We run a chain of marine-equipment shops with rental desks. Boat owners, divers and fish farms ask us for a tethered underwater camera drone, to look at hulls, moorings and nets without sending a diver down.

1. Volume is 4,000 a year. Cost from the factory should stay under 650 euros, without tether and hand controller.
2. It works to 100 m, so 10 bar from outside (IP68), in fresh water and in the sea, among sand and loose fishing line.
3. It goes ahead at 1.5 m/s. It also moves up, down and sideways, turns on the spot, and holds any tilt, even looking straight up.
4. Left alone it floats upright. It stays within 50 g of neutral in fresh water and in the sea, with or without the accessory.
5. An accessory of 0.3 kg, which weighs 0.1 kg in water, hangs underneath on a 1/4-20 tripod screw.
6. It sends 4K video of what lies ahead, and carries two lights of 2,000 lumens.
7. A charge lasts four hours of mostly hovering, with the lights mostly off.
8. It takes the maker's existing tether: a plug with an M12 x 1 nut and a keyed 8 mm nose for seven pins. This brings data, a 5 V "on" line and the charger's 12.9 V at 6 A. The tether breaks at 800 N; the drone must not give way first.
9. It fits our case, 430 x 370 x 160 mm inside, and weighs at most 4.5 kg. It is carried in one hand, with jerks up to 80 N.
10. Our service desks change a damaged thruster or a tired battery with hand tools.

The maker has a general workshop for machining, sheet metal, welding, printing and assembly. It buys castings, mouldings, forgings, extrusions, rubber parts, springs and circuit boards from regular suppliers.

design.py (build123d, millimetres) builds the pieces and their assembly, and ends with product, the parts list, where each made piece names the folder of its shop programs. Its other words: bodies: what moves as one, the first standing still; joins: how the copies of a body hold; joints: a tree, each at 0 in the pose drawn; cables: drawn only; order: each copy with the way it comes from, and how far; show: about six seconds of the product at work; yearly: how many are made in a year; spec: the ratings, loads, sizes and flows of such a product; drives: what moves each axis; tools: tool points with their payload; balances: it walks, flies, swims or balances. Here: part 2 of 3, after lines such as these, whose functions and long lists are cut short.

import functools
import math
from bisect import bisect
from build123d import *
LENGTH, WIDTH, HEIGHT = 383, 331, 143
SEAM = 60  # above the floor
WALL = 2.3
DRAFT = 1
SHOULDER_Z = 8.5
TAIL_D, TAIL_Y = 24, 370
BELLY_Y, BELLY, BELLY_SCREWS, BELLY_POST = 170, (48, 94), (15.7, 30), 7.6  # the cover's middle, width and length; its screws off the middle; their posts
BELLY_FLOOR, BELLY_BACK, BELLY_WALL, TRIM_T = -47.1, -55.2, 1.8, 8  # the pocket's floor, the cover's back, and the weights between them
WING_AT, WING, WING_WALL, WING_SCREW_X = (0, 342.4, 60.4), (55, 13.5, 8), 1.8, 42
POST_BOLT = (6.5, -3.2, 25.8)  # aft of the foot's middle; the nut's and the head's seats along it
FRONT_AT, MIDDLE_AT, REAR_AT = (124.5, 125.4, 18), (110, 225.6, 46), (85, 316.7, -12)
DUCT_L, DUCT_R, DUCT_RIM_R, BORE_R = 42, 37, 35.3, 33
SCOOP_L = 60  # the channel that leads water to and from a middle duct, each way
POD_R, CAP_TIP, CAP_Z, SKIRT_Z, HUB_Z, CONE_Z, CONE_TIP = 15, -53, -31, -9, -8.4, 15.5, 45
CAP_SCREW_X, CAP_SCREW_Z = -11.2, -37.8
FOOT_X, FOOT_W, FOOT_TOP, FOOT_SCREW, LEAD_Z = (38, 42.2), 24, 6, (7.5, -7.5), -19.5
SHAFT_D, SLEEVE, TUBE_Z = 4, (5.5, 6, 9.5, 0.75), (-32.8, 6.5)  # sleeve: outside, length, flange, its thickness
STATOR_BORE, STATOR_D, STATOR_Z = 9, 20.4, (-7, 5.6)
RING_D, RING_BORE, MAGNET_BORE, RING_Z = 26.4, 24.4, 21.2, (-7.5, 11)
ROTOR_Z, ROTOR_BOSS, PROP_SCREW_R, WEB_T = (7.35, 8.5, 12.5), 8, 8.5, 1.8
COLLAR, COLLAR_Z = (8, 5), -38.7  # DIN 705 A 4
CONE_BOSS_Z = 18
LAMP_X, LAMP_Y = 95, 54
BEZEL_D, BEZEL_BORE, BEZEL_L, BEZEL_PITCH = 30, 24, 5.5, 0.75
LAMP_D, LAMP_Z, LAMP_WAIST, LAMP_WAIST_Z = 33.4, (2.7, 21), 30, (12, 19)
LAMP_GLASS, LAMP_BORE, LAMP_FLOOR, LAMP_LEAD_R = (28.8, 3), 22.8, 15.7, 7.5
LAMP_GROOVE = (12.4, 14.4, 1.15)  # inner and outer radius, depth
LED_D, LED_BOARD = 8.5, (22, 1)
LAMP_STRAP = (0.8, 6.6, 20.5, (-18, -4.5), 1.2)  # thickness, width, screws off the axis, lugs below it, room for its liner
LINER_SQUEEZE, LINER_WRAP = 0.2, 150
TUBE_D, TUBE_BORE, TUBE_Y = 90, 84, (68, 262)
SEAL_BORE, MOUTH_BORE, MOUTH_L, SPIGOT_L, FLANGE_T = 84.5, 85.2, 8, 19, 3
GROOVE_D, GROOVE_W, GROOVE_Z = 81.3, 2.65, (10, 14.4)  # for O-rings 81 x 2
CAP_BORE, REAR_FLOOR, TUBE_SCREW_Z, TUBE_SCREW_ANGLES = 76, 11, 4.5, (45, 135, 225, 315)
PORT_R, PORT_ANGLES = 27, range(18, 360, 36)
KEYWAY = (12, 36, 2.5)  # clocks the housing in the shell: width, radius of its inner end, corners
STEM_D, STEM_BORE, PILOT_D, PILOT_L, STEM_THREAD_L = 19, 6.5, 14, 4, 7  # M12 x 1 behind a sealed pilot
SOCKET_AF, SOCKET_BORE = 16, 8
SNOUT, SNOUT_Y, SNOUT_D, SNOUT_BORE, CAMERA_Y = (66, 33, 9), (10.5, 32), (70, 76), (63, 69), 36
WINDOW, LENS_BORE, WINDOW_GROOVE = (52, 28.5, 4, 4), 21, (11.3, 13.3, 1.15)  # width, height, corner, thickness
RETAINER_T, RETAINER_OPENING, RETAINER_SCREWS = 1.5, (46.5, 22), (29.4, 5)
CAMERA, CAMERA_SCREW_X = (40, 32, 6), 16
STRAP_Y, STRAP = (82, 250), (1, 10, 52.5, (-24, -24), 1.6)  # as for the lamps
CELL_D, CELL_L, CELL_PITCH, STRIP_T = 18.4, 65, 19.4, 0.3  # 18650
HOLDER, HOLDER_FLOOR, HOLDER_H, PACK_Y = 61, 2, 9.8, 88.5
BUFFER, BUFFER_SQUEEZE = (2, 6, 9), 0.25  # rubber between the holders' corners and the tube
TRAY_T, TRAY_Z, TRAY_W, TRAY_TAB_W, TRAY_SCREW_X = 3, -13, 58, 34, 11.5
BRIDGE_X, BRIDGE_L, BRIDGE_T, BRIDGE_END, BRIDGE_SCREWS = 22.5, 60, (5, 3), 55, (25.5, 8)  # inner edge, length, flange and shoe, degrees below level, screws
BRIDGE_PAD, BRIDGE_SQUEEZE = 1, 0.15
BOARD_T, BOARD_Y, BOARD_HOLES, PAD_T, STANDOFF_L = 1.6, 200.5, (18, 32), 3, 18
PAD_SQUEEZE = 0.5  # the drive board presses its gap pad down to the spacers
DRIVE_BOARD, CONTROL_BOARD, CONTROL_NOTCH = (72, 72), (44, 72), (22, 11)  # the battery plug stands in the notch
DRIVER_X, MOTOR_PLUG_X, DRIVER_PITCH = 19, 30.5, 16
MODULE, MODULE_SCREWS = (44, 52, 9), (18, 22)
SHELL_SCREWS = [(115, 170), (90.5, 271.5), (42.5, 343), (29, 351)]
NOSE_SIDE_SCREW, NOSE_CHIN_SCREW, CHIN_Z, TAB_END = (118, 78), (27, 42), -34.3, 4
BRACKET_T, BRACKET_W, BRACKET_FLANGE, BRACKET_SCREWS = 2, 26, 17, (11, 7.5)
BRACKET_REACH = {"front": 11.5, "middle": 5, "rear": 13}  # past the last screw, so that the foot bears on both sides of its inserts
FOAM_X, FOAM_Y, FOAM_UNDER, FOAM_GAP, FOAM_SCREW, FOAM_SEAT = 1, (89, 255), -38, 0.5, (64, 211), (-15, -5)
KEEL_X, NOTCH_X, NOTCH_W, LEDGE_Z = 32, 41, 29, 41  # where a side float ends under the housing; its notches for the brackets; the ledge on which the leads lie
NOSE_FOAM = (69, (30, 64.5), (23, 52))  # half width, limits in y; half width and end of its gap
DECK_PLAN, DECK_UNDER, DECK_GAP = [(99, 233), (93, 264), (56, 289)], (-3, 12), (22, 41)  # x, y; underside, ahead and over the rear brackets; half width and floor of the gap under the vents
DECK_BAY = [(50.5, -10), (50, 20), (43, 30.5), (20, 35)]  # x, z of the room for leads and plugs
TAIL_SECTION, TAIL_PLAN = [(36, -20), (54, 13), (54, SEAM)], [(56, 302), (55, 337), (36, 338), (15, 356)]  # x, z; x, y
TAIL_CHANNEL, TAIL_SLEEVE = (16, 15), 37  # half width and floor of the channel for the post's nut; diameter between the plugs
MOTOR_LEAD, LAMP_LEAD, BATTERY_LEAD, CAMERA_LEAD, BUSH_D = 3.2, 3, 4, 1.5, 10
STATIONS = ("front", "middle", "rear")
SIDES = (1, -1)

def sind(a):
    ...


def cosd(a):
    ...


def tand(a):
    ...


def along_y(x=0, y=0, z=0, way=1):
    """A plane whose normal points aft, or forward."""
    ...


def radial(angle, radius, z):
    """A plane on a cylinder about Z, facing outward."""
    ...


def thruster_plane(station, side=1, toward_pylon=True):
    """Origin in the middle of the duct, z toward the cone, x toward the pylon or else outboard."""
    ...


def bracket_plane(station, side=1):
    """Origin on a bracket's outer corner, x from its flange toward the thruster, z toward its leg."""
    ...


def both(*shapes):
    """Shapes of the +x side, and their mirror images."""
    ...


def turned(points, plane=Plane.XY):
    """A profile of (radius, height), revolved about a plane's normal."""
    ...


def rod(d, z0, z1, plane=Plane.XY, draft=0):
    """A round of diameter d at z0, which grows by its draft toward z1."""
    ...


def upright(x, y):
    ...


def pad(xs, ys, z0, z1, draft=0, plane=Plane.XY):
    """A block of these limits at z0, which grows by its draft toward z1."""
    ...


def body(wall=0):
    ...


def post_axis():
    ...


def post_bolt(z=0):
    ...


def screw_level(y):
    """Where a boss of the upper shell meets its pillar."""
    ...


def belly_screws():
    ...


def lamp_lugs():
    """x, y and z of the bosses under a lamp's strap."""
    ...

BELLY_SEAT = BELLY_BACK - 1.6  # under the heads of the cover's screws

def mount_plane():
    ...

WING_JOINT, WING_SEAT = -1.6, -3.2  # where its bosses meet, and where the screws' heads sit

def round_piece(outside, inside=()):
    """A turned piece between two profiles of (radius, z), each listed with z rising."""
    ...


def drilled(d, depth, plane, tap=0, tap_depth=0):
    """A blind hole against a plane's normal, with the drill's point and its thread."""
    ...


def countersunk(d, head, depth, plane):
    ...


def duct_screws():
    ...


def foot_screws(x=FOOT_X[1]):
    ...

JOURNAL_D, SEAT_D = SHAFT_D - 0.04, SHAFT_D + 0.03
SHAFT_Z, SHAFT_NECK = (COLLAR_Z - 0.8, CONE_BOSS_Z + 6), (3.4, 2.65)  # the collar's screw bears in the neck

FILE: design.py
def shaft_profile(stock=0):
    """With stock: as it is turned, before its journal is ground."""
    journal, seat = (stock or JOURNAL_D) / 2, SEAT_D / 2
    (low, top), neck, (d, w) = SHAFT_Z, COLLAR_Z + COLLAR[1] / 2, SHAFT_NECK
    return [(1.6, low), (journal, low + journal - 1.6), (journal, neck - w / 2), (d / 2, neck - w / 2), (d / 2, neck + w / 2), (journal, neck + w / 2), (journal, ROTOR_Z[0]), (seat, ROTOR_Z[0]), (seat, CONE_Z - seat + 1.7), (1.7, CONE_Z),
            (1.15, CONE_Z), (1.15, CONE_Z + 2), (1.5, CONE_Z + 2), (1.5, top - 0.4), (1.1, top)]  # M3


def make_shaft():  # the rotor's seat is knurled
    with BuildPart() as part:
        add(round_piece(shaft_profile()))
    return part.part


def make_stator():  # nine wound teeth
    low, top = STATOR_Z
    with BuildPart() as part:
        add(turned([(STATOR_BORE / 2, low), (5.6, low), (5.6, top), (STATOR_BORE / 2, top)]))
        with BuildSketch(Plane.XY.offset(low + 1)):
            Circle(STATOR_D / 2)
            Circle(STATOR_D / 2 - 1, mode=Mode.SUBTRACT)
            with PolarLocations(STATOR_D / 2, 9, 20):
                Rectangle(3, 1.4, mode=Mode.SUBTRACT)
        extrude(amount=top - low - 2)
        with Locations((0, 0, (low + top) / 2)), PolarLocations(7.3, 9):
            Box(4.2, 3.6, top - low)
    return part.part


def make_magnet_ring():  # twelve magnets in an iron ring
    with BuildPart() as part:
        add(turned([(RING_BORE / 2, RING_Z[0]), (RING_D / 2, RING_Z[0]), (RING_D / 2, RING_Z[1]), (RING_BORE / 2, RING_Z[1])]))
        with BuildSketch(Plane.XY.offset(STATOR_Z[0] + 1)):
            Circle(RING_BORE / 2 + 0.2)
            Circle(MAGNET_BORE / 2, mode=Mode.SUBTRACT)
            with PolarLocations(RING_BORE / 2, 12):
                Rectangle(5, 1.2, mode=Mode.SUBTRACT)
        extrude(amount=STATOR_Z[1] - STATOR_Z[0] - 2)
    return part.part


def make_sleeve():  # sold oversize for an H7 seat; rotor and collar keep its flange down
    d, length, flange, t = SLEEVE
    return turned([(SHAFT_D / 2 + 0.01, t - length), (d / 2 + 0.02, t - length), (d / 2 + 0.02, 0), (flange / 2, 0), (flange / 2, t), (SHAFT_D / 2 + 0.01, t)])


def make_collar():
    with BuildPart() as part:
        add(round_piece([(COLLAR[0] / 2, 0), (COLLAR[0] / 2, COLLAR[1])], [(SHAFT_D / 2, 0), (SHAFT_D / 2, COLLAR[1])]))
        add(rod(2.5, 0, COLLAR[0], radial(0, 0, COLLAR[1] / 2)), mode=Mode.SUBTRACT)
    return part.part


# ---------------------------------------------------------------- sheet pieces


def folded(t, base, legs):
    """A sheet piece: its base on XY, and legs (x of the edge, way along x, width, angle, outline) bent up at a radius of one thickness."""
    with BuildPart() as part:
        extrude(base, amount=t, dir=(0, 0, 1))
        for x, way, width, angle, outline in legs:
            place, hinge = Pos(x, 0, 0) * Rot(0, 0, 90 - 90 * way), Axis((0, 0, 2 * t), (0, -1, 0))
            with BuildPart(mode=Mode.PRIVATE) as bend:
                with BuildSketch(Plane.YZ):
                    Rectangle(width, t, align=(Align.CENTER, Align.MIN))
                revolve(axis=hinge, revolution_arc=angle)
            add([bend.part.moved(place), Solid.extrude(outline.face(), (0, 0, t)).rotate(hinge, angle).moved(place)])
    return part.part


def tongue(length, width, holes=(), root=0, corner=3):
    """A leg's outline from x = root, round at its free end, with holes (x, y, diameter)."""
    with BuildSketch() as outline:
        with Locations((root + length / 2, 0)):
            Rectangle(abs(length), width)
        fillet(outline.vertices().group_by(Axis.X)[-1 if length > 0 else 0], corner)
        for x, y, d in holes:
            with Locations((x, y)):
                Circle(d / 2, mode=Mode.SUBTRACT)
    return outline.sketch


def bracket_sheet(station, side=1):
    """Thickness, flange and leg of the bracket between a thruster's foot and the shell."""
    plane, thruster = bracket_plane(station, side), thruster_plane(station, side)
    spots = [plane.to_local_coords(thruster.from_local_coords(p)) for p in (*(at.origin for at in foot_screws()), (FOOT_X[1], 0, LEAD_Z))]
    angle = math.degrees(math.atan2(spots[0].Z, spots[0].X))
    setback = 2 * BRACKET_T * tand(angle / 2)
    *screws, lead = [(math.hypot(p.X, p.Z) - setback, p.Y) for p in spots]
    ways = {"front": [(*lead, 8)], "middle": [(lead[0], way * (abs(lead[1]) + 1), BUSH_D + 1) for way in SIDES], "rear": [(*lead, BUSH_D)]}[station]
    flange = tongue(setback - BRACKET_FLANGE, BRACKET_W, [(-BRACKET_SCREWS[0], way * BRACKET_SCREWS[1], 3.4) for way in SIDES], -setback)
    leg = tongue(max(x for x, _ in screws) + BRACKET_REACH[station], BRACKET_W, [*((x, y, 3.4) for x, y in screws), *ways])
    return BRACKET_T, flange, [(-setback, 1, BRACKET_W, angle, leg)]


def make_front_bracket():
    return folded(*bracket_sheet("front"))


def make_middle_bracket():
    return folded(*bracket_sheet("middle"))


def make_left_rear_bracket():
    return folded(*bracket_sheet("rear"))


def make_right_rear_bracket():
    with BuildPart() as part:
        add(make_left_rear_bracket().mirror(Plane.XZ))
    return part.part


def bush(hole, sheet):
    """Guards a lead in the hole of a sheet; its barbs are left off"""
    r = hole / 2
    return turned([(r - 1.5, 0.3 - sheet), (r, 0.3 - sheet), (r, 0), (r + 0.8, 0), (r + 0.8, 0.8), (r - 1.5, 0.8)])


def strap(d, sizes, hole):
    """A band over a round body along Y, with a lug at each end; it stands off the body all round by the liner's room."""
    t, width, screw, lugs, room = sizes
    r = d / 2 + room
    with BuildPart() as part:
        with BuildSketch(Plane.XZ) as section:
            Circle(r + t)
            Circle(r, mode=Mode.SUBTRACT)
            split(bisect_by=Plane.XZ, keep=Keep.BOTTOM)
            for way, z in zip((-1, 1), lugs):
                with BuildLine():
                    Line((way * r, 0), (way * r, z + 2 * t))
                    RadiusArc((way * r, z + 2 * t), (way * (r + 2 * t), z), -way * 2 * t)
                    Polyline((way * (r + 2 * t), z), (way * (screw + hole + 1), z), (way * (screw + hole + 1), z + t), (way * (r + 2 * t), z + t))
                    RadiusArc((way * (r + 2 * t), z + t), (way * (r + t), z + 2 * t), way * t)
                    Polyline((way * (r + t), z + 2 * t), (way * (r + t), 0), (way * r, 0))
                make_face()
        extrude(amount=width / 2, both=True)
        with Locations((screw, 0, 0), (-screw, 0, 0)):
            Hole(hole / 2)
    return part.part


def liner(d, sizes):
    """Rubber under a strap's bow, drawn unsqueezed: it presses the body into its saddles and keeps the steel off the anodising."""
    _, width, _, _, room = sizes
    with BuildPart() as part:
        with BuildSketch(Plane.XZ):
            Circle(d / 2 + room / (1 - LINER_SQUEEZE))
            Circle(d / 2, mode=Mode.SUBTRACT)
            Polygon((0, 0), (d * tand(LINER_WRAP / 2), d), (-d * tand(LINER_WRAP / 2), d), align=None, mode=Mode.INTERSECT)
        extrude(amount=width / 2, both=True)
    return part.part


STRAP_HOLE, LAMP_STRAP_HOLE = 3.4, 2.5


def make_housing_strap():
    return strap(TUBE_D, STRAP, STRAP_HOLE)


def make_lamp_strap():
    return strap(LAMP_WAIST, LAMP_STRAP, LAMP_STRAP_HOLE)


# ---------------------------------------------------------------- housing

TUBE_L = TUBE_Y[1] - TUBE_Y[0]
REAR_FACE = TUBE_Y[1] + FLANGE_T
REAR_INSIDE = REAR_FACE - REAR_FLOOR
CAP_TAP = (2.5, 5.5, 3, 4.6)  # drill, its depth, thread, its depth


def flipped(profile, about=0):
    return [(r, about - z) for r, z in reversed(profile)]


def tube_profiles():
    mouth = [(MOUTH_BORE / 2 + 0.4, 0), (MOUTH_BORE / 2, 1), (MOUTH_BORE / 2, MOUTH_L), (SEAL_BORE / 2, MOUTH_L + 1.2), (SEAL_BORE / 2, SPIGOT_L + 0.5), (TUBE_BORE / 2, SPIGOT_L + 1)]
    edge = [(TUBE_D / 2 - 0.3, 0), (TUBE_D / 2, 0.3)]
    return edge + flipped(edge, TUBE_L), mouth + flipped(mouth, TUBE_L)


# Stainless screws in the caps' threads go in with jointing compound, which keeps the sea out of them
def tube_screws(z, radius=TUBE_D / 2 - 0.15):
    return [radial(a, radius, z) for a in TUBE_SCREW_ANGLES]


def make_housing_tube():
    with BuildPart() as part:
        add(round_piece(*tube_profiles()))
        add([countersunk(3.2, 6.75, 4, at) for z in (TUBE_SCREW_Z, TUBE_L - TUBE_SCREW_Z) for at in tube_screws(z)], mode=Mode.SUBTRACT)
    return part.part


PLUG_R = MOUTH_BORE / 2 - 0.05


def spigot_profile():
    """Flange, screw land and two O-ring grooves of a cap; z = 0 on the tube's end."""
    seal, rim = SEAL_BORE / 2 - 0.05, TUBE_D / 2
    grooves = [p for z in GROOVE_Z for p in ((seal, z), (GROOVE_D / 2, z), (GROOVE_D / 2, z + GROOVE_W), (seal, z + GROOVE_W))]
    return [(rim - 0.5, -FLANGE_T), (rim, 0.5 - FLANGE_T), (rim, 0), (PLUG_R, 0), (PLUG_R, MOUTH_L - 0.5), (seal, MOUTH_L), *grooves, (seal, SPIGOT_L - 1), (seal - 0.5, SPIGOT_L)]


def front_cap_profiles():
    face, shoulder_z, floor, cone = (y - TUBE_Y[0] for y in (*SNOUT_Y, CAMERA_Y, SNOUT_Y[1] + 20))
    outside = [(SNOUT_D[0] / 2, face), (SNOUT_D[0] / 2, shoulder_z), (SNOUT_D[1] / 2, cone), (SNOUT_D[1] / 2, -FLANGE_T), *spigot_profile()]
    inside = [(LENS_BORE / 2, face), (LENS_BORE / 2, floor), (SNOUT_BORE[0] / 2, floor), (SNOUT_BORE[1] / 2, cone), (SNOUT_BORE[1] / 2, MOUTH_L), (CAP_BORE / 2, MOUTH_L + 3.5), (CAP_BORE / 2, SPIGOT_L - 0.5), (CAP_BORE / 2 + 0.5, SPIGOT_L)]
    return outside, inside


def retainer_screws():
    return [(a * RETAINER_SCREWS[0], b * RETAINER_SCREWS[1]) for a in SIDES for b in SIDES]


RETAINER_TAP, CAMERA_TAP = (1.6, 6.5, 2, 5.5), (2.5, 8.5, 3, 7)


def blind_thread(sizes, plane):
    return drilled(*sizes[:2], plane, *sizes[2:])


def camera_screws():
    return [Plane((way * CAMERA_SCREW_X, 0, CAMERA_Y - TUBE_Y[0])) for way in SIDES]


def make_front_cap():
    """Its snout carries the window and cools the camera."""
    face = Plane((0, 0, SNOUT_Y[0] - TUBE_Y[0]))
    with BuildPart() as part:
        add(round_piece(*front_cap_profiles()))
        with BuildSketch(face):
            Circle(TUBE_D / 2)
            RectangleRounded(*SNOUT, mode=Mode.SUBTRACT)
        extrude(amount=SNOUT_Y[1] - SNOUT_Y[0], mode=Mode.SUBTRACT)
        with BuildSketch(face):
            RectangleRounded(WINDOW[0] + 0.3, WINDOW[1] + 0.3, WINDOW[2])
        extrude(amount=WINDOW[3], mode=Mode.SUBTRACT)
        with BuildSketch(face.offset(WINDOW[3])):
            Circle(WINDOW_GROOVE[1])
            Circle(WINDOW_GROOVE[0], mode=Mode.SUBTRACT)
        extrude(amount=WINDOW_GROOVE[2], mode=Mode.SUBTRACT)
        add([blind_thread(RETAINER_TAP, Plane((x, y, face.origin.Z), z_dir=(0, 0, -1))) for x, y in retainer_screws()], mode=Mode.SUBTRACT)
        add([*(blind_thread(CAMERA_TAP, at) for at in camera_screws()), *(blind_thread(CAP_TAP, at) for at in tube_screws(TUBE_SCREW_Z, PLUG_R))], mode=Mode.SUBTRACT)
    return part.part


def rear_cap_profiles():
    floor = REAR_FLOOR - FLANGE_T
    inside = [(PILOT_D / 2 + 0.4, -FLANGE_T), (PILOT_D / 2, 0.8 - FLANGE_T), (PILOT_D / 2, PILOT_L - FLANGE_T), (6, PILOT_L - FLANGE_T), (6, floor), (CAP_BORE / 2, floor), (CAP_BORE / 2, SPIGOT_L - 0.5), (CAP_BORE / 2 + 0.5, SPIGOT_L)]
    return spigot_profile(), inside


def tray_screws():
    return [Plane((way * TRAY_SCREW_X, 0, REAR_FLOOR - FLANGE_T)) for way in SIDES]


TRAY_TAP = (2.5, 8, 3, 6.8)


def make_rear_cap():
    with BuildPart() as part:
        add(round_piece(*rear_cap_profiles()))
        with PolarLocations(PORT_R, len(PORT_ANGLES), PORT_ANGLES[0]):
            Hole(4)  # M8 x 1
        with BuildSketch(), Locations((0, -KEYWAY[1] - KEYWAY[0])):
            RectangleRounded(KEYWAY[0], 2 * KEYWAY[0], KEYWAY[2])
        extrude(amount=-FLANGE_T, mode=Mode.SUBTRACT)
        add([*(blind_thread(TRAY_TAP, at) for at in tray_screws()), *(blind_thread(CAP_TAP, at) for at in tube_screws(TUBE_SCREW_Z, PLUG_R))], mode=Mode.SUBTRACT)
    return part.part


def make_window():
    with BuildPart() as part:
        with BuildSketch():
            RectangleRounded(*WINDOW[:3])
        extrude(amount=WINDOW[3])
    return part.part


def make_window_retainer():
    with BuildPart() as part:
        with BuildSketch():
            RectangleRounded(*SNOUT)
            RectangleRounded(*RETAINER_OPENING, 1.5, mode=Mode.SUBTRACT)
            with Locations(retainer_screws()):
                Circle(1.15, mode=Mode.SUBTRACT)
        extrude(amount=RETAINER_T)
    return part.part


CAMERA_SOCKET, CAMERA_PLUG = (12, 4, 2), (10, 2.4, 4)  # for a micro-coaxial lead, on the camera and on the video module


def camera_socket():
    wide, thick, high = CAMERA_PLUG
    with BuildPart() as part:
        add(block(CAMERA_SOCKET))
        add(keyed_plug((wide, thick - 0.05, high), 0), mode=Mode.SUBTRACT)  # its sprung contacts grip the plug
    return part.part


def make_camera():
    """z = 0 on its mounting face; the lens points to -z."""
    front, r = SNOUT_Y[0] + WINDOW[3] + 0.3 - CAMERA_Y, LENS_BORE / 2 - 0.1
    with BuildPart() as part:
        with BuildSketch():
            RectangleRounded(*CAMERA[:2], 3)
            with GridLocations(2 * CAMERA_SCREW_X, 0, 2, 1):
                Circle(1.7, mode=Mode.SUBTRACT)
        extrude(amount=CAMERA[2])
        with BuildSketch(Plane.XZ):
            with BuildLine():
                Polyline((0, front + 0.2), (0, 0), (r, 0), (r, front), (r - 1.4, front), (r - 1.8, front + 0.8), (r - 3, front + 0.8), (r - 3.6, front + 2.2))
                RadiusArc((r - 3.6, front + 2.2), (0, front + 0.2), 12.6)
            make_face()
        revolve(axis=Axis.Z)
        add(camera_socket().moved(Pos(0, 0, CAMERA[2])))
    return part.part


PILOT_GROOVE = (11.6, 1, 2)  # diameter, distance from the shoulder, width: for an O-ring 11.5 x 1.5
THREAD_RELIEF = (10.6, 1.5)


def sealed_thread():
    """M12 x 1 and its pilot with an O-ring groove, up to a shoulder at z = 0."""
    r, (groove, land, w), end = PILOT_D / 2 - 0.04, PILOT_GROOVE, -PILOT_L - STEM_THREAD_L
    relief = [(6, -PILOT_L - THREAD_RELIEF[1]), (THREAD_RELIEF[0] / 2, -PILOT_L - THREAD_RELIEF[1]), (THREAD_RELIEF[0] / 2, 0.1 - PILOT_L)]
    return [(5.3, end), (6, end + 0.7), *relief, (r - 0.3, 0.1 - PILOT_L), (r, 0.4 - PILOT_L), (r, -land - w), (groove / 2, -land - w), (groove / 2, -land), (r, -land), (r, 0)]


STEM_L, STEM_TAP = TAIL_Y - REAR_FACE, (11, 15, 12, 13)


def stem_profiles():
    r, (drill, deep, tap, thread) = STEM_D / 2, STEM_TAP
    outside = [*sealed_thread(), (r - 0.4, 0), (r, 0.4), (r, STEM_L - 0.4), (r - 0.4, STEM_L)]
    port = [(PILOT_D / 2 + 0.4, 0), (PILOT_D / 2, 0.8), (PILOT_D / 2, PILOT_L), (tap / 2, PILOT_L), (tap / 2, thread), (drill / 2, thread), (drill / 2, deep), (STEM_BORE / 2, deep + (drill - STEM_BORE) / 2 * tand(31))]
    return outside, [(STEM_BORE / 2, outside[0][1]), *flipped(port, STEM_L)]


def make_tether_stem():
    """Takes the tether's pull to the rear cap, and its leads dry into the housing."""
    with BuildPart() as part:
        add(round_piece(*stem_profiles()))
    return part.part


INSERT_Z, SOCKET_HEX, SOCKET_NECK = (-2, 3), 2, (14.5, 6)
PINS, INSERT_KEY = (0.9, 4, 2.3), (1.4, 3.1, 5.5)  # diameter, length, circle's radius; width, inner radius, length


def socket_profiles():
    corner, end, (neck, step) = SOCKET_AF / 2 / cosd(30), LENGTH - TAIL_Y, SOCKET_NECK
    outside = [*sealed_thread(), (corner, 0), (corner, SOCKET_HEX), (neck / 2, SOCKET_HEX), (neck / 2, step - 0.3), (neck / 2 - 0.3, step), (THREAD_RELIEF[0] / 2, step), (THREAD_RELIEF[0] / 2, step + THREAD_RELIEF[1]), (6, step + THREAD_RELIEF[1]), (6, end - 0.7), (5.3, end)]
    return outside, [(STEM_BORE / 2, outside[0][1]), (STEM_BORE / 2, INSERT_Z[0]), (SOCKET_BORE / 2, INSERT_Z[0]), (SOCKET_BORE / 2, end - 0.3), (SOCKET_BORE / 2 + 0.3, end)]


def make_tether_socket():  # for the maker's own plug: an M12 x 1 nut, and a nose whose O-ring seals in the plain mouth of the bore
    with BuildPart() as part:
        add(round_piece(*socket_profiles()))
        with BuildSketch():
            RegularPolygon(SOCKET_AF / 2, 6, major_radius=False)
        extrude(amount=2 * SOCKET_AF, both=True, mode=Mode.INTERSECT)
    return part.part


def make_socket_insert():
    """Seven pins; its key stands taller, so the plug is clocked before a pin touches."""
    (d, length, circle), (key_w, key_r, key_l), face = PINS, INSERT_KEY, INSERT_Z[1]
    with BuildPart() as part:
        add(rod(SOCKET_BORE - 0.08, INSERT_Z[0], face + key_l))
        with BuildSketch(Plane.XY.offset(face)):
            Circle(SOCKET_BORE / 2)
            with Locations((0, -key_r - SOCKET_BORE / 2)):
                Rectangle(key_w, SOCKET_BORE, mode=Mode.SUBTRACT)
        extrude(amount=key_l, mode=Mode.SUBTRACT)
        with BuildSketch(Plane.XY.offset(face)):
            Circle(d / 2)
            with PolarLocations(circle, 6):
                Circle(d / 2)
        extrude(amount=length)
        add(washer(3.6, STEM_BORE - 0.2, PILOT_L + STEM_THREAD_L + INSERT_Z[0], -PILOT_L - STEM_THREAD_L))
    return part.part


FITTING_AF, FITTING_FLANGE, FITTING_HEAD, SEAL_ROOM = 10, 2.2, 5.7, (1.9, 1.15)  # a 10 mm socket spanner goes between the ports
LEAD_NOSE, LEAD_PLUG, GLAND = 6, (9.6, 16), (6, 0.75, 3, 11)  # the plug's diameter and length; the gland's thread, pitch, thread length and height


def fitting(d, length, nose, top):
    """A thread, a flange that holds its O-ring, a hexagon and a round nose."""
    with BuildPart() as part:
        with BuildSketch(Plane.XY.offset(FITTING_FLANGE)):
            RegularPolygon(min(FITTING_AF, d + 3) / 2, 6, major_radius=False)
        extrude(amount=FITTING_HEAD - FITTING_FLANGE)
        add([rod(d + 5, 0, FITTING_FLANGE), rod(d, -length, 0), rod(nose, FITTING_HEAD, top)])
        add(washer(d, d + 2 * SEAL_ROOM[0], SEAL_ROOM[1]), mode=Mode.SUBTRACT)
    return part.part


def make_lead_socket():  # M8 x 1 at both ends; its pigtail's contacts pass the port and get their housing inside
    top = FITTING_HEAD + LEAD_NOSE
    with BuildPart() as part:
        add(fitting(8, REAR_FLOOR, 8, top))
        add(rod(5.6, FITTING_HEAD + 1, top), mode=Mode.SUBTRACT)
        add(pad((2.2, 3), (-0.5, 0.5), FITTING_HEAD + 1, top - 0.5))
    return part.part


def make_lead_plug():  # moulded onto a motor's or lamp's lead; its coupling nut is drawn as one with it
    (d, length), nut = LEAD_PLUG, LEAD_NOSE + 2
    with BuildPart() as part:
        add(turned([(4, 0.5), (d / 2, 0.5), (d / 2, nut), (d / 2 - 0.8, nut), (d / 2 - 2, length), (0, length), (0, 1.2), (2.7, 1.2), (2.7, LEAD_NOSE), (4, LEAD_NOSE)]))
        add(pad((2.1, 3), (-0.6, 0.6), 1, LEAD_NOSE), mode=Mode.SUBTRACT)
    return part.part


def make_gland():  # its nut squeezes a rubber sleeve onto the lamp's lead; its thread ends short of the board's solder joints
    d, _, length, high = GLAND
    with BuildPart() as part:
        add(fitting(d, length, 8.5, high))
        Hole(LAMP_LEAD / 2)
        with Locations(Plane((0, 0, -length), z_dir=(0, 0, -1))):
            CounterSinkHole(LAMP_LEAD / 2, LAMP_LEAD / 2 + 0.6, length, 90)
    return part.part


def make_depth_sensor():
    return fitting(8, REAR_FLOOR, 6, FITTING_HEAD + 2)


def make_test_plug():
    return fitting(8, REAR_FLOOR, 8, FITTING_HEAD + 2)


# ---------------------------------------------------------------- lamps

GLASS_SEAT = BEZEL_L + LAMP_GLASS[1]
LED_Z = LAMP_FLOOR - LED_BOARD[1]
REFLECTOR_END = LED_Z - 0.3  # clear of the tracks
LAMP_RELIEF = (30.3, 1.5)


def lamp_body_profiles():
    r, waist, (front, back), thread, seat = LAMP_D / 2, LAMP_WAIST / 2, LAMP_Z, BEZEL_D / 2, LAMP_GLASS[0] / 2 + 0.1
    outside = [(r - 0.3, front), (r, front + 0.3), (r, LAMP_WAIST_Z[0]), (waist, LAMP_WAIST_Z[0]), (waist, LAMP_WAIST_Z[1]), (r, LAMP_WAIST_Z[1]), (r, back - 0.4), (r - 0.4, back)]
    relief = [(LAMP_RELIEF[0] / 2, BEZEL_L), (LAMP_RELIEF[0] / 2, BEZEL_L + LAMP_RELIEF[1]), (seat, BEZEL_L + LAMP_RELIEF[1])]
    return outside, [(thread, front), (thread, BEZEL_L), *relief, (seat, GLASS_SEAT), (LAMP_BORE / 2, GLASS_SEAT), (LAMP_BORE / 2, LAMP_FLOOR), (0, LAMP_FLOOR)]


def lamp_entry():
    return Plane((LAMP_LEAD_R, 0, LAMP_Z[1]))


def make_lamp_body():  # M30 x 0.75 for the bezel
    inner, outer, deep = LAMP_GROOVE
    with BuildPart() as part:
        add(round_piece(*lamp_body_profiles()))
        add(turned([(inner, GLASS_SEAT), (outer, GLASS_SEAT), (outer, GLASS_SEAT + deep), (inner, GLASS_SEAT + deep)]), mode=Mode.SUBTRACT)
        add(rod(GLAND[0], LAMP_FLOOR - LAMP_Z[1], 0, lamp_entry()), mode=Mode.SUBTRACT)  # M6 x 0.75
    return part.part


BEZEL_LAND, BEZEL_NOTCH = 29, (3, 1.2, 13)  # notches for a pin spanner: width, depth, radius of their inner end


def bezel_profiles():
    land, r, bore = BEZEL_LAND / 2, BEZEL_D / 2, BEZEL_BORE / 2
    return [(land - 0.4, 0), (land, 0.4), (land, LAMP_Z[0] - 0.2), (r, LAMP_Z[0] + 0.3), (r, BEZEL_L - 0.5), (land, BEZEL_L)], [(bore + 0.5, 0), (bore, 0.8), (bore, BEZEL_L)]


def make_lamp_bezel():
    w, deep, inner = BEZEL_NOTCH
    with BuildPart() as part:
        add(round_piece(*bezel_profiles()))
        with BuildSketch():
            with PolarLocations(inner + w, 4):
                SlotOverall(2 * w, w)
        extrude(amount=deep, mode=Mode.SUBTRACT)
    return part.part


def reflector_profiles():
    r, throat, front = LAMP_BORE / 2 - 0.1, LED_D / 2 + 0.4, GLASS_SEAT
    return [(r, front), (r, front + 1), (throat + 1, LED_Z - 1), (throat + 1, REFLECTOR_END)], [(r - 0.4, front), (throat, LED_Z - 1.4), (throat, REFLECTOR_END)]


def make_reflector():
    with BuildPart() as part:
        add(round_piece(*reflector_profiles()))
    return part.part


def make_lamp_glass():
    return rod(LAMP_GLASS[0], 0, LAMP_GLASS[1])


def make_lamp_board():
    with BuildPart() as part:
        with BuildSketch():
            Circle(LED_BOARD[0] / 2)
        extrude(amount=LED_BOARD[1])
    return part.part


def make_emitter():
    return rod(LED_D, 0, 1)


# ---------------------------------------------------------------- battery and boards

CELLS_Y = PACK_Y + HOLDER_FLOOR + STRIP_T
PACK_END = CELLS_Y + CELL_L + STRIP_T + HOLDER_FLOOR
DRIVE_Z = TRAY_Z + TRAY_T + PAD_T
CONTROL_Z = DRIVE_Z + BOARD_T + STANDOFF_L
STRIP_W, TAB_X, TAB_OFF = 9, 33.2, 15.5  # the tabs end in the protection board's slots, this far off its middle
PROTECTION, PROTECTION_PARTS = (44, PACK_END - PACK_Y + 6), (30, 55, 3.5)
CORNER_R = TUBE_BORE / 2 - BUFFER[0] + BUFFER_SQUEEZE


def make_cell_holder():
    room = 2 * CELL_PITCH + CELL_D + 0.2
    with BuildPart() as part:
        with BuildSketch():
            Rectangle(HOLDER, HOLDER)
            Circle(CORNER_R, mode=Mode.INTERSECT)
        extrude(amount=HOLDER_H, taper=0.5)
        with BuildSketch(Plane.XY.offset(HOLDER_FLOOR)):
            RectangleRounded(room, room, 6)
        extrude(amount=HOLDER_H, taper=-0.5, mode=Mode.SUBTRACT)
        with GridLocations(CELL_PITCH, CELL_PITCH, 2, 2):
            add(rod(8.2, HOLDER_FLOOR, HOLDER_H, draft=-DRAFT))
            add(rod(3.3, 0, HOLDER_H, draft=DRAFT), mode=Mode.SUBTRACT)
        add([pad((room / 2 - 1, HOLDER), (y - STRIP_W / 2 - 0.3, y + STRIP_W / 2 + 0.3), HOLDER_FLOOR, HOLDER_H + 1, DRAFT) for y in (-TAB_OFF, TAB_OFF)], mode=Mode.SUBTRACT)
    return part.part


def arc_pad(radius, t, angle, length):
    """A pad that lies on a round about Z, from the X axis on."""
    with BuildPart() as part:
        with BuildSketch(Plane.XZ), Locations((radius, 0)):
            Rectangle(t, length, align=Align.MIN)
        revolve(axis=Axis.Z, revolution_arc=angle)
    return part.part


BUFFER_ANGLE = math.degrees(BUFFER[1] / CORNER_R)


def cell_strip(rows):
    """Joins three cells side by side, or two such rows; its tab is set in toward the middle of the pack."""
    reach, inward = CELL_PITCH + STRIP_W / 2, -1 if rows > 1 else 1
    with BuildPart() as part:
        with BuildSketch():
            with Locations((0, -(rows - 1) * CELL_PITCH / 2)):
                RectangleRounded(2 * reach, (rows - 1) * CELL_PITCH + STRIP_W, 2)
                if rows > 1:
                    with GridLocations(CELL_PITCH, 0, 2, 1):
                        Circle(4.8, mode=Mode.SUBTRACT)
            with Locations(((TAB_X + reach - STRIP_W) / 2, inward * (CELL_PITCH - TAB_OFF))):
                RectangleRounded(TAB_X - reach + STRIP_W, STRIP_W, 1)
        extrude(amount=STRIP_T)
    return part.part


def make_end_strip():  # its steel is bought nickel-plated, so no coat follows
    return cell_strip(1)


def make_link_plate():  # of the same plated strip
    return cell_strip(2)


def make_cell():
    r = CELL_D / 2
    return turned([(0, 0), (r - 0.4, 0), (r, 0.5), (r, CELL_L - 1.7), (r - 0.4, CELL_L - 1.2), (3.3, CELL_L - 1.2), (3.3, CELL_L), (0, CELL_L)])

def make_protection_board():
    """z = 0 on the holders; the four tabs are soldered into its slots."""
    with BuildPart() as part:
        with BuildSketch():
            RectangleRounded(*PROTECTION, 1, align=(Align.CENTER, Align.MIN))
            with Locations((0, (PACK_END - PACK_Y) / 2)), GridLocations(2 * TAB_OFF, CELL_L + STRIP_T, 2, 2):
                Rectangle(STRIP_W + 0.2, STRIP_T + 0.1, mode=Mode.SUBTRACT)
        extrude(amount=BOARD_T)
        with Locations((0, (PACK_END - PACK_Y) / 2, BOARD_T)):
            add(block(PROTECTION_PARTS))
    return part.part


def tray_taps():
    """Threads in the tray's floor, from the middle of the boards: x across, y aft."""
    return [(a * x, b * y) for x, y in (BOARD_HOLES, MODULE_SCREWS) for a in SIDES for b in SIDES]


def tray_sheet():
    """x runs aft from the middle of the boards; the front leg carries the battery, the rear one is screwed to the cap."""
    front, back, bend = PACK_END + 2 * TRAY_T - BOARD_Y, REAR_INSIDE - 2 * TRAY_T - BOARD_Y, -TRAY_Z - 2 * TRAY_T
    with BuildSketch() as floor:
        RectangleRounded(DRIVE_BOARD[1], TRAY_W, 3)
        with Locations(((front + back) / 2, 0)):
            Rectangle(back - front, TRAY_TAB_W)
        with GridLocations(2 * BRIDGE_SCREWS[1], 2 * BRIDGE_SCREWS[0], 2, 2):
            Circle(1.7, mode=Mode.SUBTRACT)
        with Locations((BATTERY_PLUG_Y + 0.4, 0)):  # clear of the battery socket's pins
            SlotOverall(BATTERY_PINS[0] + 7, 6.4, rotation=90, mode=Mode.SUBTRACT)
    rear = tongue(bend + 7, TRAY_TAB_W, [(bend, 0, STEM_BORE), *((bend, way * TRAY_SCREW_X, 3.4) for way in SIDES)])
    return TRAY_T, floor.sketch, [(back, 1, TRAY_TAB_W, 90, rear), (front, -1, TRAY_TAB_W, 90, tongue(bend + CELL_PITCH / 2 + 5, TRAY_TAB_W))]


def pack_taps():
    return [Plane((PACK_END - BOARD_Y, way * CELL_PITCH / 2, CELL_PITCH / 2 - TRAY_Z), z_dir=(-1, 0, 0)) for way in SIDES]


def make_tray():
    with BuildPart() as part:
        add(folded(*tray_sheet()))
        add([*(rod(3, -1, TRAY_T + 1, upright(y, x)) for x, y in tray_taps()), *(rod(3, -TRAY_T - 1, 1, at) for at in pack_taps())], mode=Mode.SUBTRACT)  # M3
    return part.part


BRIDGE_R = TUBE_BORE / 2 - BRIDGE_PAD + BRIDGE_SQUEEZE
BRIDGE_START = math.degrees(math.asin(-TRAY_Z / BRIDGE_R))


def bridge_section():
    """A flange under the tray and a shoe that follows the tube, about the housing's axis."""
    flange, shoe = BRIDGE_T
    with BuildSketch() as section:
        Circle(BRIDGE_R)
        Circle(BRIDGE_R - shoe, mode=Mode.SUBTRACT)
        with Locations((BRIDGE_X, TRAY_Z - flange)):
            Rectangle(BRIDGE_R - BRIDGE_X - shoe - 1, flange, align=Align.MIN)
        Circle(BRIDGE_R, mode=Mode.INTERSECT)
        Polygon((-TRAY_Z / tand(BRIDGE_END), TRAY_Z), (TUBE_D, TRAY_Z), (TUBE_D, -TUBE_D * tand(BRIDGE_END)), align=None, mode=Mode.INTERSECT)
    return section.sketch


def bridge_taps():
    return [Plane((BRIDGE_SCREWS[0], TRAY_Z, way * BRIDGE_SCREWS[1]), z_dir=(0, 1, 0)) for way in SIDES]


def make_heat_bridge():
    """Leads the heat of drivers and video module from the tray to the tube, which the water cools."""
    with BuildPart() as part:
        extrude(bridge_section(), amount=BRIDGE_L / 2, both=True)
        add([rod(3, -BRIDGE_T[0], 0, at) for at in bridge_taps()], mode=Mode.SUBTRACT)  # M3
    return part.part


def plate(size, t, holes):
    with BuildPart() as part:
        with BuildSketch():
            RectangleRounded(*size, 2)
            with GridLocations(2 * holes[0], 2 * holes[1], 2, 2):
                Circle(1.6, mode=Mode.SUBTRACT)
        extrude(amount=t)
    return part.part


def make_drive_board():
    with BuildPart() as part:
        add(plate(DRIVE_BOARD, BOARD_T, BOARD_HOLES))
        with GridLocations(2 * MOTOR_PLUG_X, DRIVER_PITCH, 2, 3), GridLocations(0, MOTOR_PINS, 1, 3):
            Hole(0.85)
        with Locations((0, BATTERY_PLUG_Y)), GridLocations(BATTERY_PINS[0], 0, 2, 1):
            Hole(BATTERY_PINS[1] / 2)
    return part.part


def make_control_board():
    with BuildPart() as part:
        add(plate(CONTROL_BOARD, BOARD_T, BOARD_HOLES))
        with BuildSketch(), Locations((0, -CONTROL_BOARD[1] / 2)):
            RectangleRounded(CONTROL_NOTCH[0], 2 * CONTROL_NOTCH[1], 2)
        extrude(amount=BOARD_T, mode=Mode.SUBTRACT)
    return part.part


def module_socket():
    return along_y(MODULE[0] / 4, -MODULE[1] / 2, MODULE[2] / 2, -1)


def make_video_module():
    with BuildPart() as part:
        add([plate(MODULE[:2], MODULE[2], MODULE_SCREWS), camera_socket().moved(Location(module_socket()))])
    return part.part


def block(size):
    with BuildPart() as part:
        Box(*size, align=(Align.CENTER, Align.CENTER, Align.MIN))
    return part.part


def keyed_plug(size, key_from=0.25):
    """A plug, or a header with its plug in it, and the key along one side."""
    with BuildPart() as part:
        add(block(size))
        add(pad((size[0] / 2, size[0] / 2 + 0.6), (-size[1] / 6, size[1] / 6), size[2] * key_from, size[2]))
    return part.part


# Plugs on the boards: size across, along and high; x and y from the middle of the board
MOTOR_PLUG, LAMP_PLUG, TETHER_PLUG, SIGNAL_PLUG = (7.5, 11.8, 16.5), (4.5, 10, 8), (20, 27.7, 10), (4.5, 10, 8)
XT60, XT60_SOCKET, XT60_NOSE, XT60_GRIP = (15.5, 8.2), 15.5, 7.5, 14  # section; heights of the board's half, of the plug's nose and of its grip
STACK, STACK_AT = (3.4, 20.4, STANDOFF_L / 2), (0, 8)
LAMP_PLUG_Y, BATTERY_PLUG_Y, TETHER_PLUG_Y, SIGNAL_PLUG_Y = 29.5, -30.5, 30.5, (-20.5, 26)
MOTOR_PINS, BATTERY_PINS = 3.96, (7.2, 4.5)  # JST VH pitch; pitch and holes of the XT60
GAP_PAD, DESICCANT, STANDOFF_STUD = (44, 46, PAD_T + PAD_SQUEEZE), (24, 34, 6), 8


def xt60(wall, z0, z1):
    """The connector's section, less a wall; one end is bevelled, so that it goes in one way only."""
    with BuildPart() as part:
        with BuildSketch(Plane.XY.offset(z0)) as section:
            Rectangle(XT60[0] - 2 * wall, XT60[1] - 2 * wall)
            chamfer(section.vertices().group_by(Axis.X)[-1], 2.6 - 0.6 * wall)
        extrude(amount=z1 - z0)
    return part.part


def make_battery_socket():
    with BuildPart() as part:
        add(xt60(0, 0, XT60_SOCKET))
        add(xt60(1, XT60_SOCKET - XT60_NOSE, XT60_SOCKET), mode=Mode.SUBTRACT)
    return part.part


def make_battery_plug():
    with BuildPart() as part:
        add([xt60(0, 0, XT60_GRIP), xt60(0.98, -XT60_NOSE, 0)])  # its nose is a tight push fit
    return part.part


def make_standoff():
    with BuildPart() as part:
        with BuildSketch():
            RegularPolygon(2.5, 6, major_radius=False)
        extrude(amount=STANDOFF_L)
        add(rod(3, -STANDOFF_STUD, 0))
        add(rod(3, STANDOFF_L - 7, STANDOFF_L), mode=Mode.SUBTRACT)
    return part.part


# ---------------------------------------------------------------- buoyancy

FOAM_DENSITY = 0.2  # g a cm3: rigid closed-cell polyurethane, which crushes at about 30 bar


def foam_core():
    """What the housing and its rear strap take."""
    with BuildPart() as part:
        add([rod(TUBE_D + 2 * FOAM_GAP, 0, LENGTH, along_y()), pad((0, KEEL_X), (0, LENGTH), 0, -SEAM)])
        for ys in ((0, FRONT_AT[1] + NOTCH_W / 2 + 1), (MIDDLE_AT[1] + FOOT_SCREW[1] - NOTCH_W / 2 - 1, LENGTH)):  # no feather edge beside the notches
            add(pad(ys, (0, 26), TUBE_D / 2, 0, DRAFT, Plane.YZ))
        add(pad((STRAP_Y[1] - STRAP[1] / 2 - 1, LENGTH), (-SEAM, SEAM), STRAP[2] + 6, 0, DRAFT, Plane.YZ))
    return part.part


def foam_screw_room():
    return turned([(0, -SEAM - 40), (5.6, -SEAM - 40), (4.2, FOAM_SEAT[0]), (2.7, FOAM_SEAT[0]), (2.6, FOAM_SEAT[1] + 1), (0, FOAM_SEAT[1] + 1)], upright(*FOAM_SCREW))


def side_notch(ys, floor, x=NOTCH_X):
    """Open upward and outward."""
    return pad(ys, (floor, SEAM + 20), x, WIDTH / 2, DRAFT, Plane.YZ)


LAMP_TURN_Y, RISER_X = LAMP_Y + LAMP_Z[1] + GLAND[3] + 11, 52  # where a lamp's lead turns inboard, and where a front motor's rises


def make_left_float():
    """Fills the flank between housing and shell but not the belly, with notches for the brackets and a ledge for the leads."""
    front, middle, half = FRONT_AT[1], MIDDLE_AT[1] + FOOT_SCREW[1], NOTCH_W / 2
    duct, shelf = thruster_plane("front"), FOAM_SEAT[1] + (FOAM_SCREW[0] - NOTCH_X) * tand(DRAFT)
    with BuildPart() as part:
        add(body(WALL + FOAM_GAP))
        add(pad(FOAM_Y, (FOAM_UNDER, SEAM + 10), FOAM_X, WIDTH / 2, -DRAFT, Plane.YZ), mode=Mode.INTERSECT)
        add(foam_core(), mode=Mode.SUBTRACT)
        add([rod(2 * DUCT_R + 4, -SEAM, 2 * SEAM, duct), rod(2 * DUCT_R + 3, -SCOOP_L - 3, SCOOP_L, along_y(*MIDDLE_AT))], mode=Mode.SUBTRACT)
        add(pad((0.5 - half, half - 0.5), (-SEAM, 2 * SEAM), -FOOT_X[1] - BRACKET_T - 3, 0, DRAFT, Plane(FRONT_AT, x_dir=(0, 1, 0), z_dir=-duct.x_dir)), mode=Mode.SUBTRACT)
        add([side_notch((front - half, front + half), 14), side_notch((middle - half, LENGTH), shelf), side_notch((DECK_PLAN[0][1] - 1, LENGTH), shelf + NOTCH_X * tand(DRAFT), 0)], mode=Mode.SUBTRACT)
        add([side_notch(FOAM_Y, LEDGE_Z), side_notch((0, LAMP_TURN_Y + 2), SHOULDER_Z - 2), side_notch((0, LAMP_TURN_Y + 8), LEDGE_Z - 6), side_notch((front - 2.5, front + 2.5), -26, RISER_X - 3)], mode=Mode.SUBTRACT)
        add(foam_screw_room(), mode=Mode.SUBTRACT)
    return part.part


def make_right_float():
    with BuildPart() as part:
        add(make_left_float().mirror(Plane.YZ))
    return part.part


def snout_room():
    """The front cap's snout, with room for glue."""
    snout = [(r + 0.1, z) for r, z in front_cap_profiles()[0][:4]]
    return turned([(0, snout[0][1]), *snout, (0, snout[-1][1])], along_y(y=TUBE_Y[0]))


def make_nose_float():
    """A saddle on the snout; it ends ahead of the tube's screws and comes off with the cap."""
    half, ys, (gap, gap_end) = NOSE_FOAM
    with BuildPart() as part:
        add(body(WALL + FOAM_GAP))
        add(pad((-half, half), ys, FOAM_GAP, SEAM, -DRAFT), mode=Mode.INTERSECT)
        add([snout_room(), pad((-gap, gap), (0, gap_end), 0, SEAM, DRAFT)], mode=Mode.SUBTRACT)
    return part.part


def symmetric(points):
    """An outline from the points of its +x half."""
    return Polygon(*points, *((-x, y) for x, y in reversed(points)), align=None)


def deck_bay():
    """What the housing, its strap, the leads, their plugs and the rear brackets take under the deck float."""
    with BuildPart() as part:
        with BuildSketch(along_y()):
            symmetric([(x, -z) for x, z in DECK_BAY])
        extrude(amount=LENGTH, dir=(0, 1, 0))
        add(rod(TUBE_D + 2 * (STRAP[4] + STRAP[0] + 1), 0, REAR_FACE + 2, along_y()))
        add(pad((-WIDTH / 2, WIDTH / 2), (REAR_FACE + 6, LENGTH), DECK_UNDER[1], DECK_BAY[0][1], DRAFT))
    return part.part


def make_deck_float():
    """Bonded into the upper shell; it lifts high up, and leaves the vents free."""
    gap, floor = DECK_GAP
    with BuildPart() as part:
        with BuildSketch(Plane.XY.offset(DECK_UNDER[0])):
            symmetric(DECK_PLAN)
        extrude(amount=SEAM, taper=DRAFT)
        add(body(WALL), mode=Mode.INTERSECT)
        add([deck_bay(), *both(rod(2 * DUCT_R + 3, -SCOOP_L, SCOOP_L, along_y(*MIDDLE_AT)))], mode=Mode.SUBTRACT)
        add([pad((-gap, gap), (0, REAR_FACE + 2), 0, SEAM, DRAFT), pad((4 - gap, gap - 4), (0, LENGTH), floor, SEAM, DRAFT)], mode=Mode.SUBTRACT)
    return part.part


def tail_bore():
    """For the stem, with room for glue; narrowest at the parting."""
    front, r = TAIL_PLAN[0][1], STEM_D / 2 + 0.05
    return turned([(0, REAR_FACE), *((r + abs(y - front) * tand(0.55), y) for y in (REAR_FACE, front, TAIL_Y)), (0, TAIL_Y)], along_y())


def make_tail_float():
    """Slides onto the tether stem, between the rear ducts."""
    front, back, (half, floor) = TAIL_PLAN[0][1], TAIL_PLAN[-1][1], TAIL_CHANNEL
    with BuildPart() as part:
        with BuildSketch(along_y(y=front, way=-1)):
            symmetric(TAIL_SECTION)
        extrude(amount=front - back, taper=DRAFT)
        with BuildSketch():
            symmetric(TAIL_PLAN)
        extrude(amount=SEAM, both=True, mode=Mode.INTERSECT)
        add(body(WALL + FOAM_GAP), mode=Mode.INTERSECT)
        add(rod(TAIL_SLEEVE, REAR_FACE + 1, front, along_y(), DRAFT))
        add([pad((-half, half), (-SEAM - 5, -floor), front, back + 1, DRAFT, along_y()), tail_bore()], mode=Mode.SUBTRACT)
    return part.part


# ---------------------------------------------------------------- standard parts


def screw(d, length, head, high, drive, point=0):
    """A head of this diameter and height with its socket or cross; high < 0 is countersunk."""
    r, top = d / 2, max(high, 0)
    tip = [(0, -length), (0.2 * r, -length), (r, 0.8 * d - length)] if point else [(0, -length), (0.76 * r, -length), (r, 0.12 * d - length)]
    crown = [(r, high), (head / 2, 0)] if high < 0 else [(r, 0), (head / 2, 0), (head / 2, high * (0.9 if high >= d else 0.5)), (head * (0.46 if high >= d else 0.33), high)]
    with BuildPart() as part:
        add(turned([*tip, *crown, (0, top)]))
        with BuildSketch(Plane.XY.offset(top)):
            if drive:
                RegularPolygon(drive / 2, 6, major_radius=False)
            else:
                Rectangle(0.9 * d, 0.22 * d)
                Rectangle(0.22 * d, 0.9 * d)
        extrude(amount=-0.55 * abs(high), mode=Mode.SUBTRACT)
    return part.part


def tapping_screw(d, length):
    return screw(d, length, round(1.9 * d, 1), round(0.83 * d, 2), 0, True)


def cap_screw(d, length):
    return screw(d, length, {2: 3.8, 3: 5.5}[d], d, {2: 1.5, 3: 2.5}[d])


def button_screw(d, length):
    r, head, high = d / 2, 0.95 * d, 0.55 * d
    with BuildPart() as part:
        add(turned([(0, -length), (0.76 * r, -length), (r, 0.12 * d - length), (r, 0), (head, 0), (head, 0.15 * high), (0.8 * head, 0.6 * high), (0.4 * head, high), (0, high)]))
        with BuildSketch(Plane.XY.offset(high)):
            RegularPolygon(d / 4 + 0.25, 6, major_radius=False)
        extrude(amount=-0.6 * high, mode=Mode.SUBTRACT)
    return part.part


def make_set_screw():
    with BuildPart() as part:
        add(turned([(0, -3), (0.95, -3), (1.25, -2.7), (1.25, 0), (0, 0)]))
        with BuildSketch():
            RegularPolygon(0.65, 6, major_radius=False)
        extrude(amount=-1.2, mode=Mode.SUBTRACT)
    return part.part


def make_post_nut():
    with BuildPart() as part:
        with BuildSketch():
            RegularPolygon(3.5, 6, major_radius=False)
        extrude(amount=3.2)
        add(turned([(0, 3.2), (3.3, 3.2), (2.8, 5), (0, 5)]))
        Hole(2)
    return part.part


def washer(bore, d, t, z=0):
    return turned([(bore / 2, z), (d / 2, z), (d / 2, z + t), (bore / 2, z + t)])


def o_ring(bore, cord):
    with BuildPart() as part:
        Torus((bore + cord) / 2, cord / 2)
    return part.part


# ---------------------------------------------------------------- where everything lies

THRUSTERS = [(station, side) for side in SIDES for station in STATIONS]  # +x is the vehicle's left
AXES = [f"{'left' if side > 0 else 'right'} {station} propeller" for station, side in THRUSTERS]
HANDS = [side * (-1 if station == "rear" else 1) for station, side in THRUSTERS]
BLADE_ANGLES = [75, 75, 60, 45, 70, 60]  # from the pylon
FIXED = [Location(thruster_plane(*t)) for t in THRUSTERS]
TURNING = [at * Rot(0, 0, angle) for at, angle in zip(FIXED, BLADE_ANGLES)]
LAMPS = [Location(Plane((side * LAMP_X, LAMP_Y, SHOULDER_Z), x_dir=(-side, 0, 0), z_dir=(0, 1, 0))) for side in SIDES]
FRONT_CAP, REAR_CAP, HERE = Location(along_y(y=TUBE_Y[0])), Location(along_y(y=TUBE_Y[1], way=-1)), Location()
STEM, SOCKET = Location(along_y(y=REAR_FACE)), Location(along_y(y=TAIL_Y))
PORTS = {a: Location(along_y(PORT_R * cosd(a), REAR_FACE, PORT_R * sind(a))) for a in PORT_ANGLES}
DRIVE, CONTROL = Pos(0, BOARD_Y, DRIVE_Z + BOARD_T), Pos(0, BOARD_Y, CONTROL_Z + BOARD_T)  # the boards' top faces
OVER = Rot(180, 0, 0)
GRID = [(a, b) for a in SIDES for b in SIDES]
CELLS = [(column, row) for row in (1, 0, -1) for column in (-1, 0, 1)]
PACK = Rot(0, 90, 0)  # tabs and protection board lie underneath
HOLDERS = [PACK * Location(along_y(y=PACK_Y)), PACK * Location(along_y(y=PACK_END, way=-1))]
LEAD_PORTS = [at for a, at in PORTS.items() if a % 180 != 90]
BRIDGES = [Location(along_y(y=BOARD_Y, way=-1)), Location(Plane((0, BOARD_Y, 0), x_dir=(-1, 0, 0), z_dir=(0, 1, 0)))]
VIDEO_MODULE = Pos(0, BOARD_Y, TRAY_Z - MODULE[2])
VIDEO_PLUG_AT, DEPTH_PLUG_AT, LAMP_PLUG_X = (-11, SIGNAL_PLUG_Y[0]), (0, SIGNAL_PLUG_Y[1]), 25.5


def on(frames, *spots):
    return [frame * (Location(spot) if isinstance(spot, Plane) else spot) for frame in frames for spot in spots]


def z_at(z):
    return Pos(0, 0, z)


def from_below(spots):
    return [Pos(side * x, y, z) * OVER for x, y, z in spots for side in SIDES]


def motor_plug_at(station, side):
    return side * MOTOR_PLUG_X, (STATIONS.index(station) - 1) * DRIVER_PITCH


def brackets(station, sides=SIDES):
    return [Location(bracket_plane(station, side)) for side in sides]


PLACES = {
    "Upper shell": [HERE], "Lower shell": [HERE], "Nose": [HERE], "Belly cover": [HERE], "Left float": [HERE], "Right float": [HERE],
    "Nose float": [HERE], "Deck float": [HERE], "Tail float": [HERE],
    "Trim weight": [Pos(0, BELLY_Y, BELLY_BACK + TRIM_T * (flip > 0)) * Rot(flip, 0, turn) for flip in (0, 180) for turn in (0, 180)],
    "Wing top": [Pos(WING_AT)], "Wing underside": [Pos(WING_AT)], "Tail post": [Location(post_axis())],
    "Post spacer": [Location(post_bolt())], "Post bolt": [Location(post_bolt(POST_BOLT[2]))], "Post washer": [Location(post_bolt(POST_BOLT[1])) * OVER], "Post nut": [Location(post_bolt(POST_BOLT[1] - 1)) * OVER],
    "Wing screw": from_below([(WING_SCREW_X, WING_AT[1], WING_AT[2] + WING_SEAT)]),
    "Shell screw": from_below([(x, y, screw_level(y) - 2) for x, y in SHELL_SCREWS]),
    "Shoulder screw": from_below([(*NOSE_SIDE_SCREW, SHOULDER_Z - 3)]),
    "Chin screw": from_below([(*NOSE_CHIN_SCREW, CHIN_Z - 2)]),
    "Belly screw": [Pos(x, y, BELLY_SEAT) * OVER for x, y in belly_screws()], "Belly insert": [Pos(x, y, BELLY_BACK) * OVER for x, y in belly_screws()],
    "Mount insert": [Location(mount_plane())],
    "Duct": FIXED, "Motor carrier": FIXED, "Pod cap": FIXED, "Stator": FIXED,
    "Sleeve bearing": on(FIXED, z_at(TUBE_Z[1]), z_at(TUBE_Z[0]) * OVER),
    "Duct screw": on(FIXED, *duct_screws()),
    "Pod screw": on(FIXED, Pos(CAP_SCREW_X, 0, CAP_SCREW_Z) * OVER),
    "Foot insert": on(FIXED, *foot_screws()),
    "Foot screw": on(FIXED, *foot_screws(FOOT_X[1] + BRACKET_T)),
    "Shaft": TURNING, "Rotor hub": TURNING, "Magnet ring": TURNING, "Cone": TURNING,
    "Right-hand propeller": [at for at, hand in zip(TURNING, HANDS) if hand > 0],
    "Left-hand propeller": [at for at, hand in zip(TURNING, HANDS) if hand < 0],
    "Propeller screw": on(TURNING, *(Pos(way * PROP_SCREW_R, 0, ROTOR_Z[2] + WEB_T) for way in SIDES)),
    "Cone insert": on(TURNING, z_at(CONE_BOSS_Z) * OVER),
    "Collar": on(TURNING, z_at(COLLAR_Z)),
    "Collar screw": on(TURNING, radial(0, SHAFT_NECK[0] / 2 + 3, COLLAR_Z + COLLAR[1] / 2)),
    "Front bracket": brackets("front"), "Middle bracket": brackets("middle"), "Left rear bracket": brackets("rear", [1]), "Right rear bracket": brackets("rear", [-1]),
    "Lead bush": [Location(thruster_plane("rear", side)) * Location(Plane((FOOT_X[1] + BRACKET_T, 0, LEAD_Z), z_dir=(1, 0, 0))) for side in SIDES],
    "Bracket screw": on([Location(bracket_plane(*t)) for t in THRUSTERS], *(Pos(-BRACKET_SCREWS[0], way * BRACKET_SCREWS[1], BRACKET_T) for way in SIDES)),
    "Housing tube": [FRONT_CAP], "Front cap": [FRONT_CAP], "Rear cap": [REAR_CAP],
    "Cap seal": on([FRONT_CAP, REAR_CAP], *(z_at(z + GROOVE_W / 2) for z in GROOVE_Z)),
    "Tube screw": on([FRONT_CAP, REAR_CAP], *tube_screws(TUBE_SCREW_Z)),
    "Window": [Location(along_y(y=SNOUT_Y[0]))], "Window retainer": [Location(along_y(y=SNOUT_Y[0], way=-1))],
    "Window seal": [Location(along_y(y=SNOUT_Y[0] + WINDOW[3] + WINDOW_GROOVE[2] / 2))],
    "Retainer screw": [Location(along_y(x, SNOUT_Y[0] - RETAINER_T, z, -1)) for x, z in retainer_screws()],
    "Camera": [Location(along_y(y=CAMERA_Y))],
    "Camera screw": on([FRONT_CAP], *(at.offset(CAMERA[2]) for at in camera_screws())),
    "Camera plug": [Location(along_y(y=CAMERA_Y + CAMERA[2])), VIDEO_MODULE * Location(module_socket())],
    "Lead socket": LEAD_PORTS, "Lead plug": on(LEAD_PORTS, z_at(FITTING_HEAD)), "Depth sensor": [PORTS[90]], "Test plug": [PORTS[270]],
    "Port seal": on(PORTS.values(), z_at(SEAL_ROOM[1] / 2)),
    "Tether stem": [STEM], "Tether socket": [SOCKET], "Socket insert": [SOCKET],
    "Stem seal": on([STEM, SOCKET], z_at(-PILOT_GROOVE[1] - PILOT_GROOVE[2] / 2)),
    "Housing liner": [Pos(0, y, 0) for y in STRAP_Y], "Housing strap": [Pos(0, y, 0) for y in STRAP_Y],
    "Strap screw": [Pos(side * STRAP[2], y, STRAP[3][0] + STRAP[0]) for y in STRAP_Y for side in SIDES],
    "Float spacer": [Pos(side * FOAM_SCREW[0], FOAM_SCREW[1], FOAM_SEAT[0]) for side in SIDES],
    "Float washer": [Pos(side * FOAM_SCREW[0], FOAM_SCREW[1], FOAM_SEAT[1]) for side in SIDES],
    "Float screw": [Pos(side * FOAM_SCREW[0], FOAM_SCREW[1], FOAM_SEAT[1] + 0.8) for side in SIDES],
    "Lamp body": LAMPS, "Lamp bezel": LAMPS, "Reflector": LAMPS,
    "Lamp glass": on(LAMPS, z_at(BEZEL_L)), "Lamp seal": on(LAMPS, z_at(GLASS_SEAT + LAMP_GROOVE[2] / 2)),
    "Lamp board": on(LAMPS, z_at(LAMP_FLOOR) * OVER), "Emitter": on(LAMPS, z_at(LED_Z) * OVER),
    "Gland": on(LAMPS, lamp_entry()), "Gland seal": on(LAMPS, lamp_entry().offset(SEAL_ROOM[1] / 2)),
    "Lamp liner": [Pos(side * LAMP_X, lamp_lugs()[0][1], SHOULDER_Z) for side in SIDES],
    "Lamp strap": [Pos(side * LAMP_X, lamp_lugs()[0][1], SHOULDER_Z) * Rot(0, 0, 90 - 90 * side) for side in SIDES],
    "Lamp screw": [Pos(side * x, y, z + LAMP_STRAP[0]) for side in SIDES for x, y, z in lamp_lugs()],
    "Tray": [Pos(0, BOARD_Y, TRAY_Z) * Rot(0, 0, 90)],
    "Tray bush": [Location(along_y(y=REAR_INSIDE - TRAY_T, way=-1))],
    "Tray screw": on([REAR_CAP], *(at.offset(TRAY_T) for at in tray_screws())),
    "Heat bridge": BRIDGES, "Bridge pad": on(BRIDGES, z_at(-BRIDGE_L / 2) * Rot(0, 0, -BRIDGE_END)),
    "Bridge screw": on(BRIDGES, *(at.offset(TRAY_T) for at in bridge_taps())),
    "Cell": on([PACK], *(along_y(column * CELL_PITCH, CELLS_Y + CELL_L * (row == 0), row * CELL_PITCH, -1 if row == 0 else 1) for column, row in CELLS)),
    "Cell holder": HOLDERS, "Pack buffer": on(HOLDERS, *(Rot(0, 0, a - BUFFER_ANGLE / 2) for a in range(45, 360, 90))),
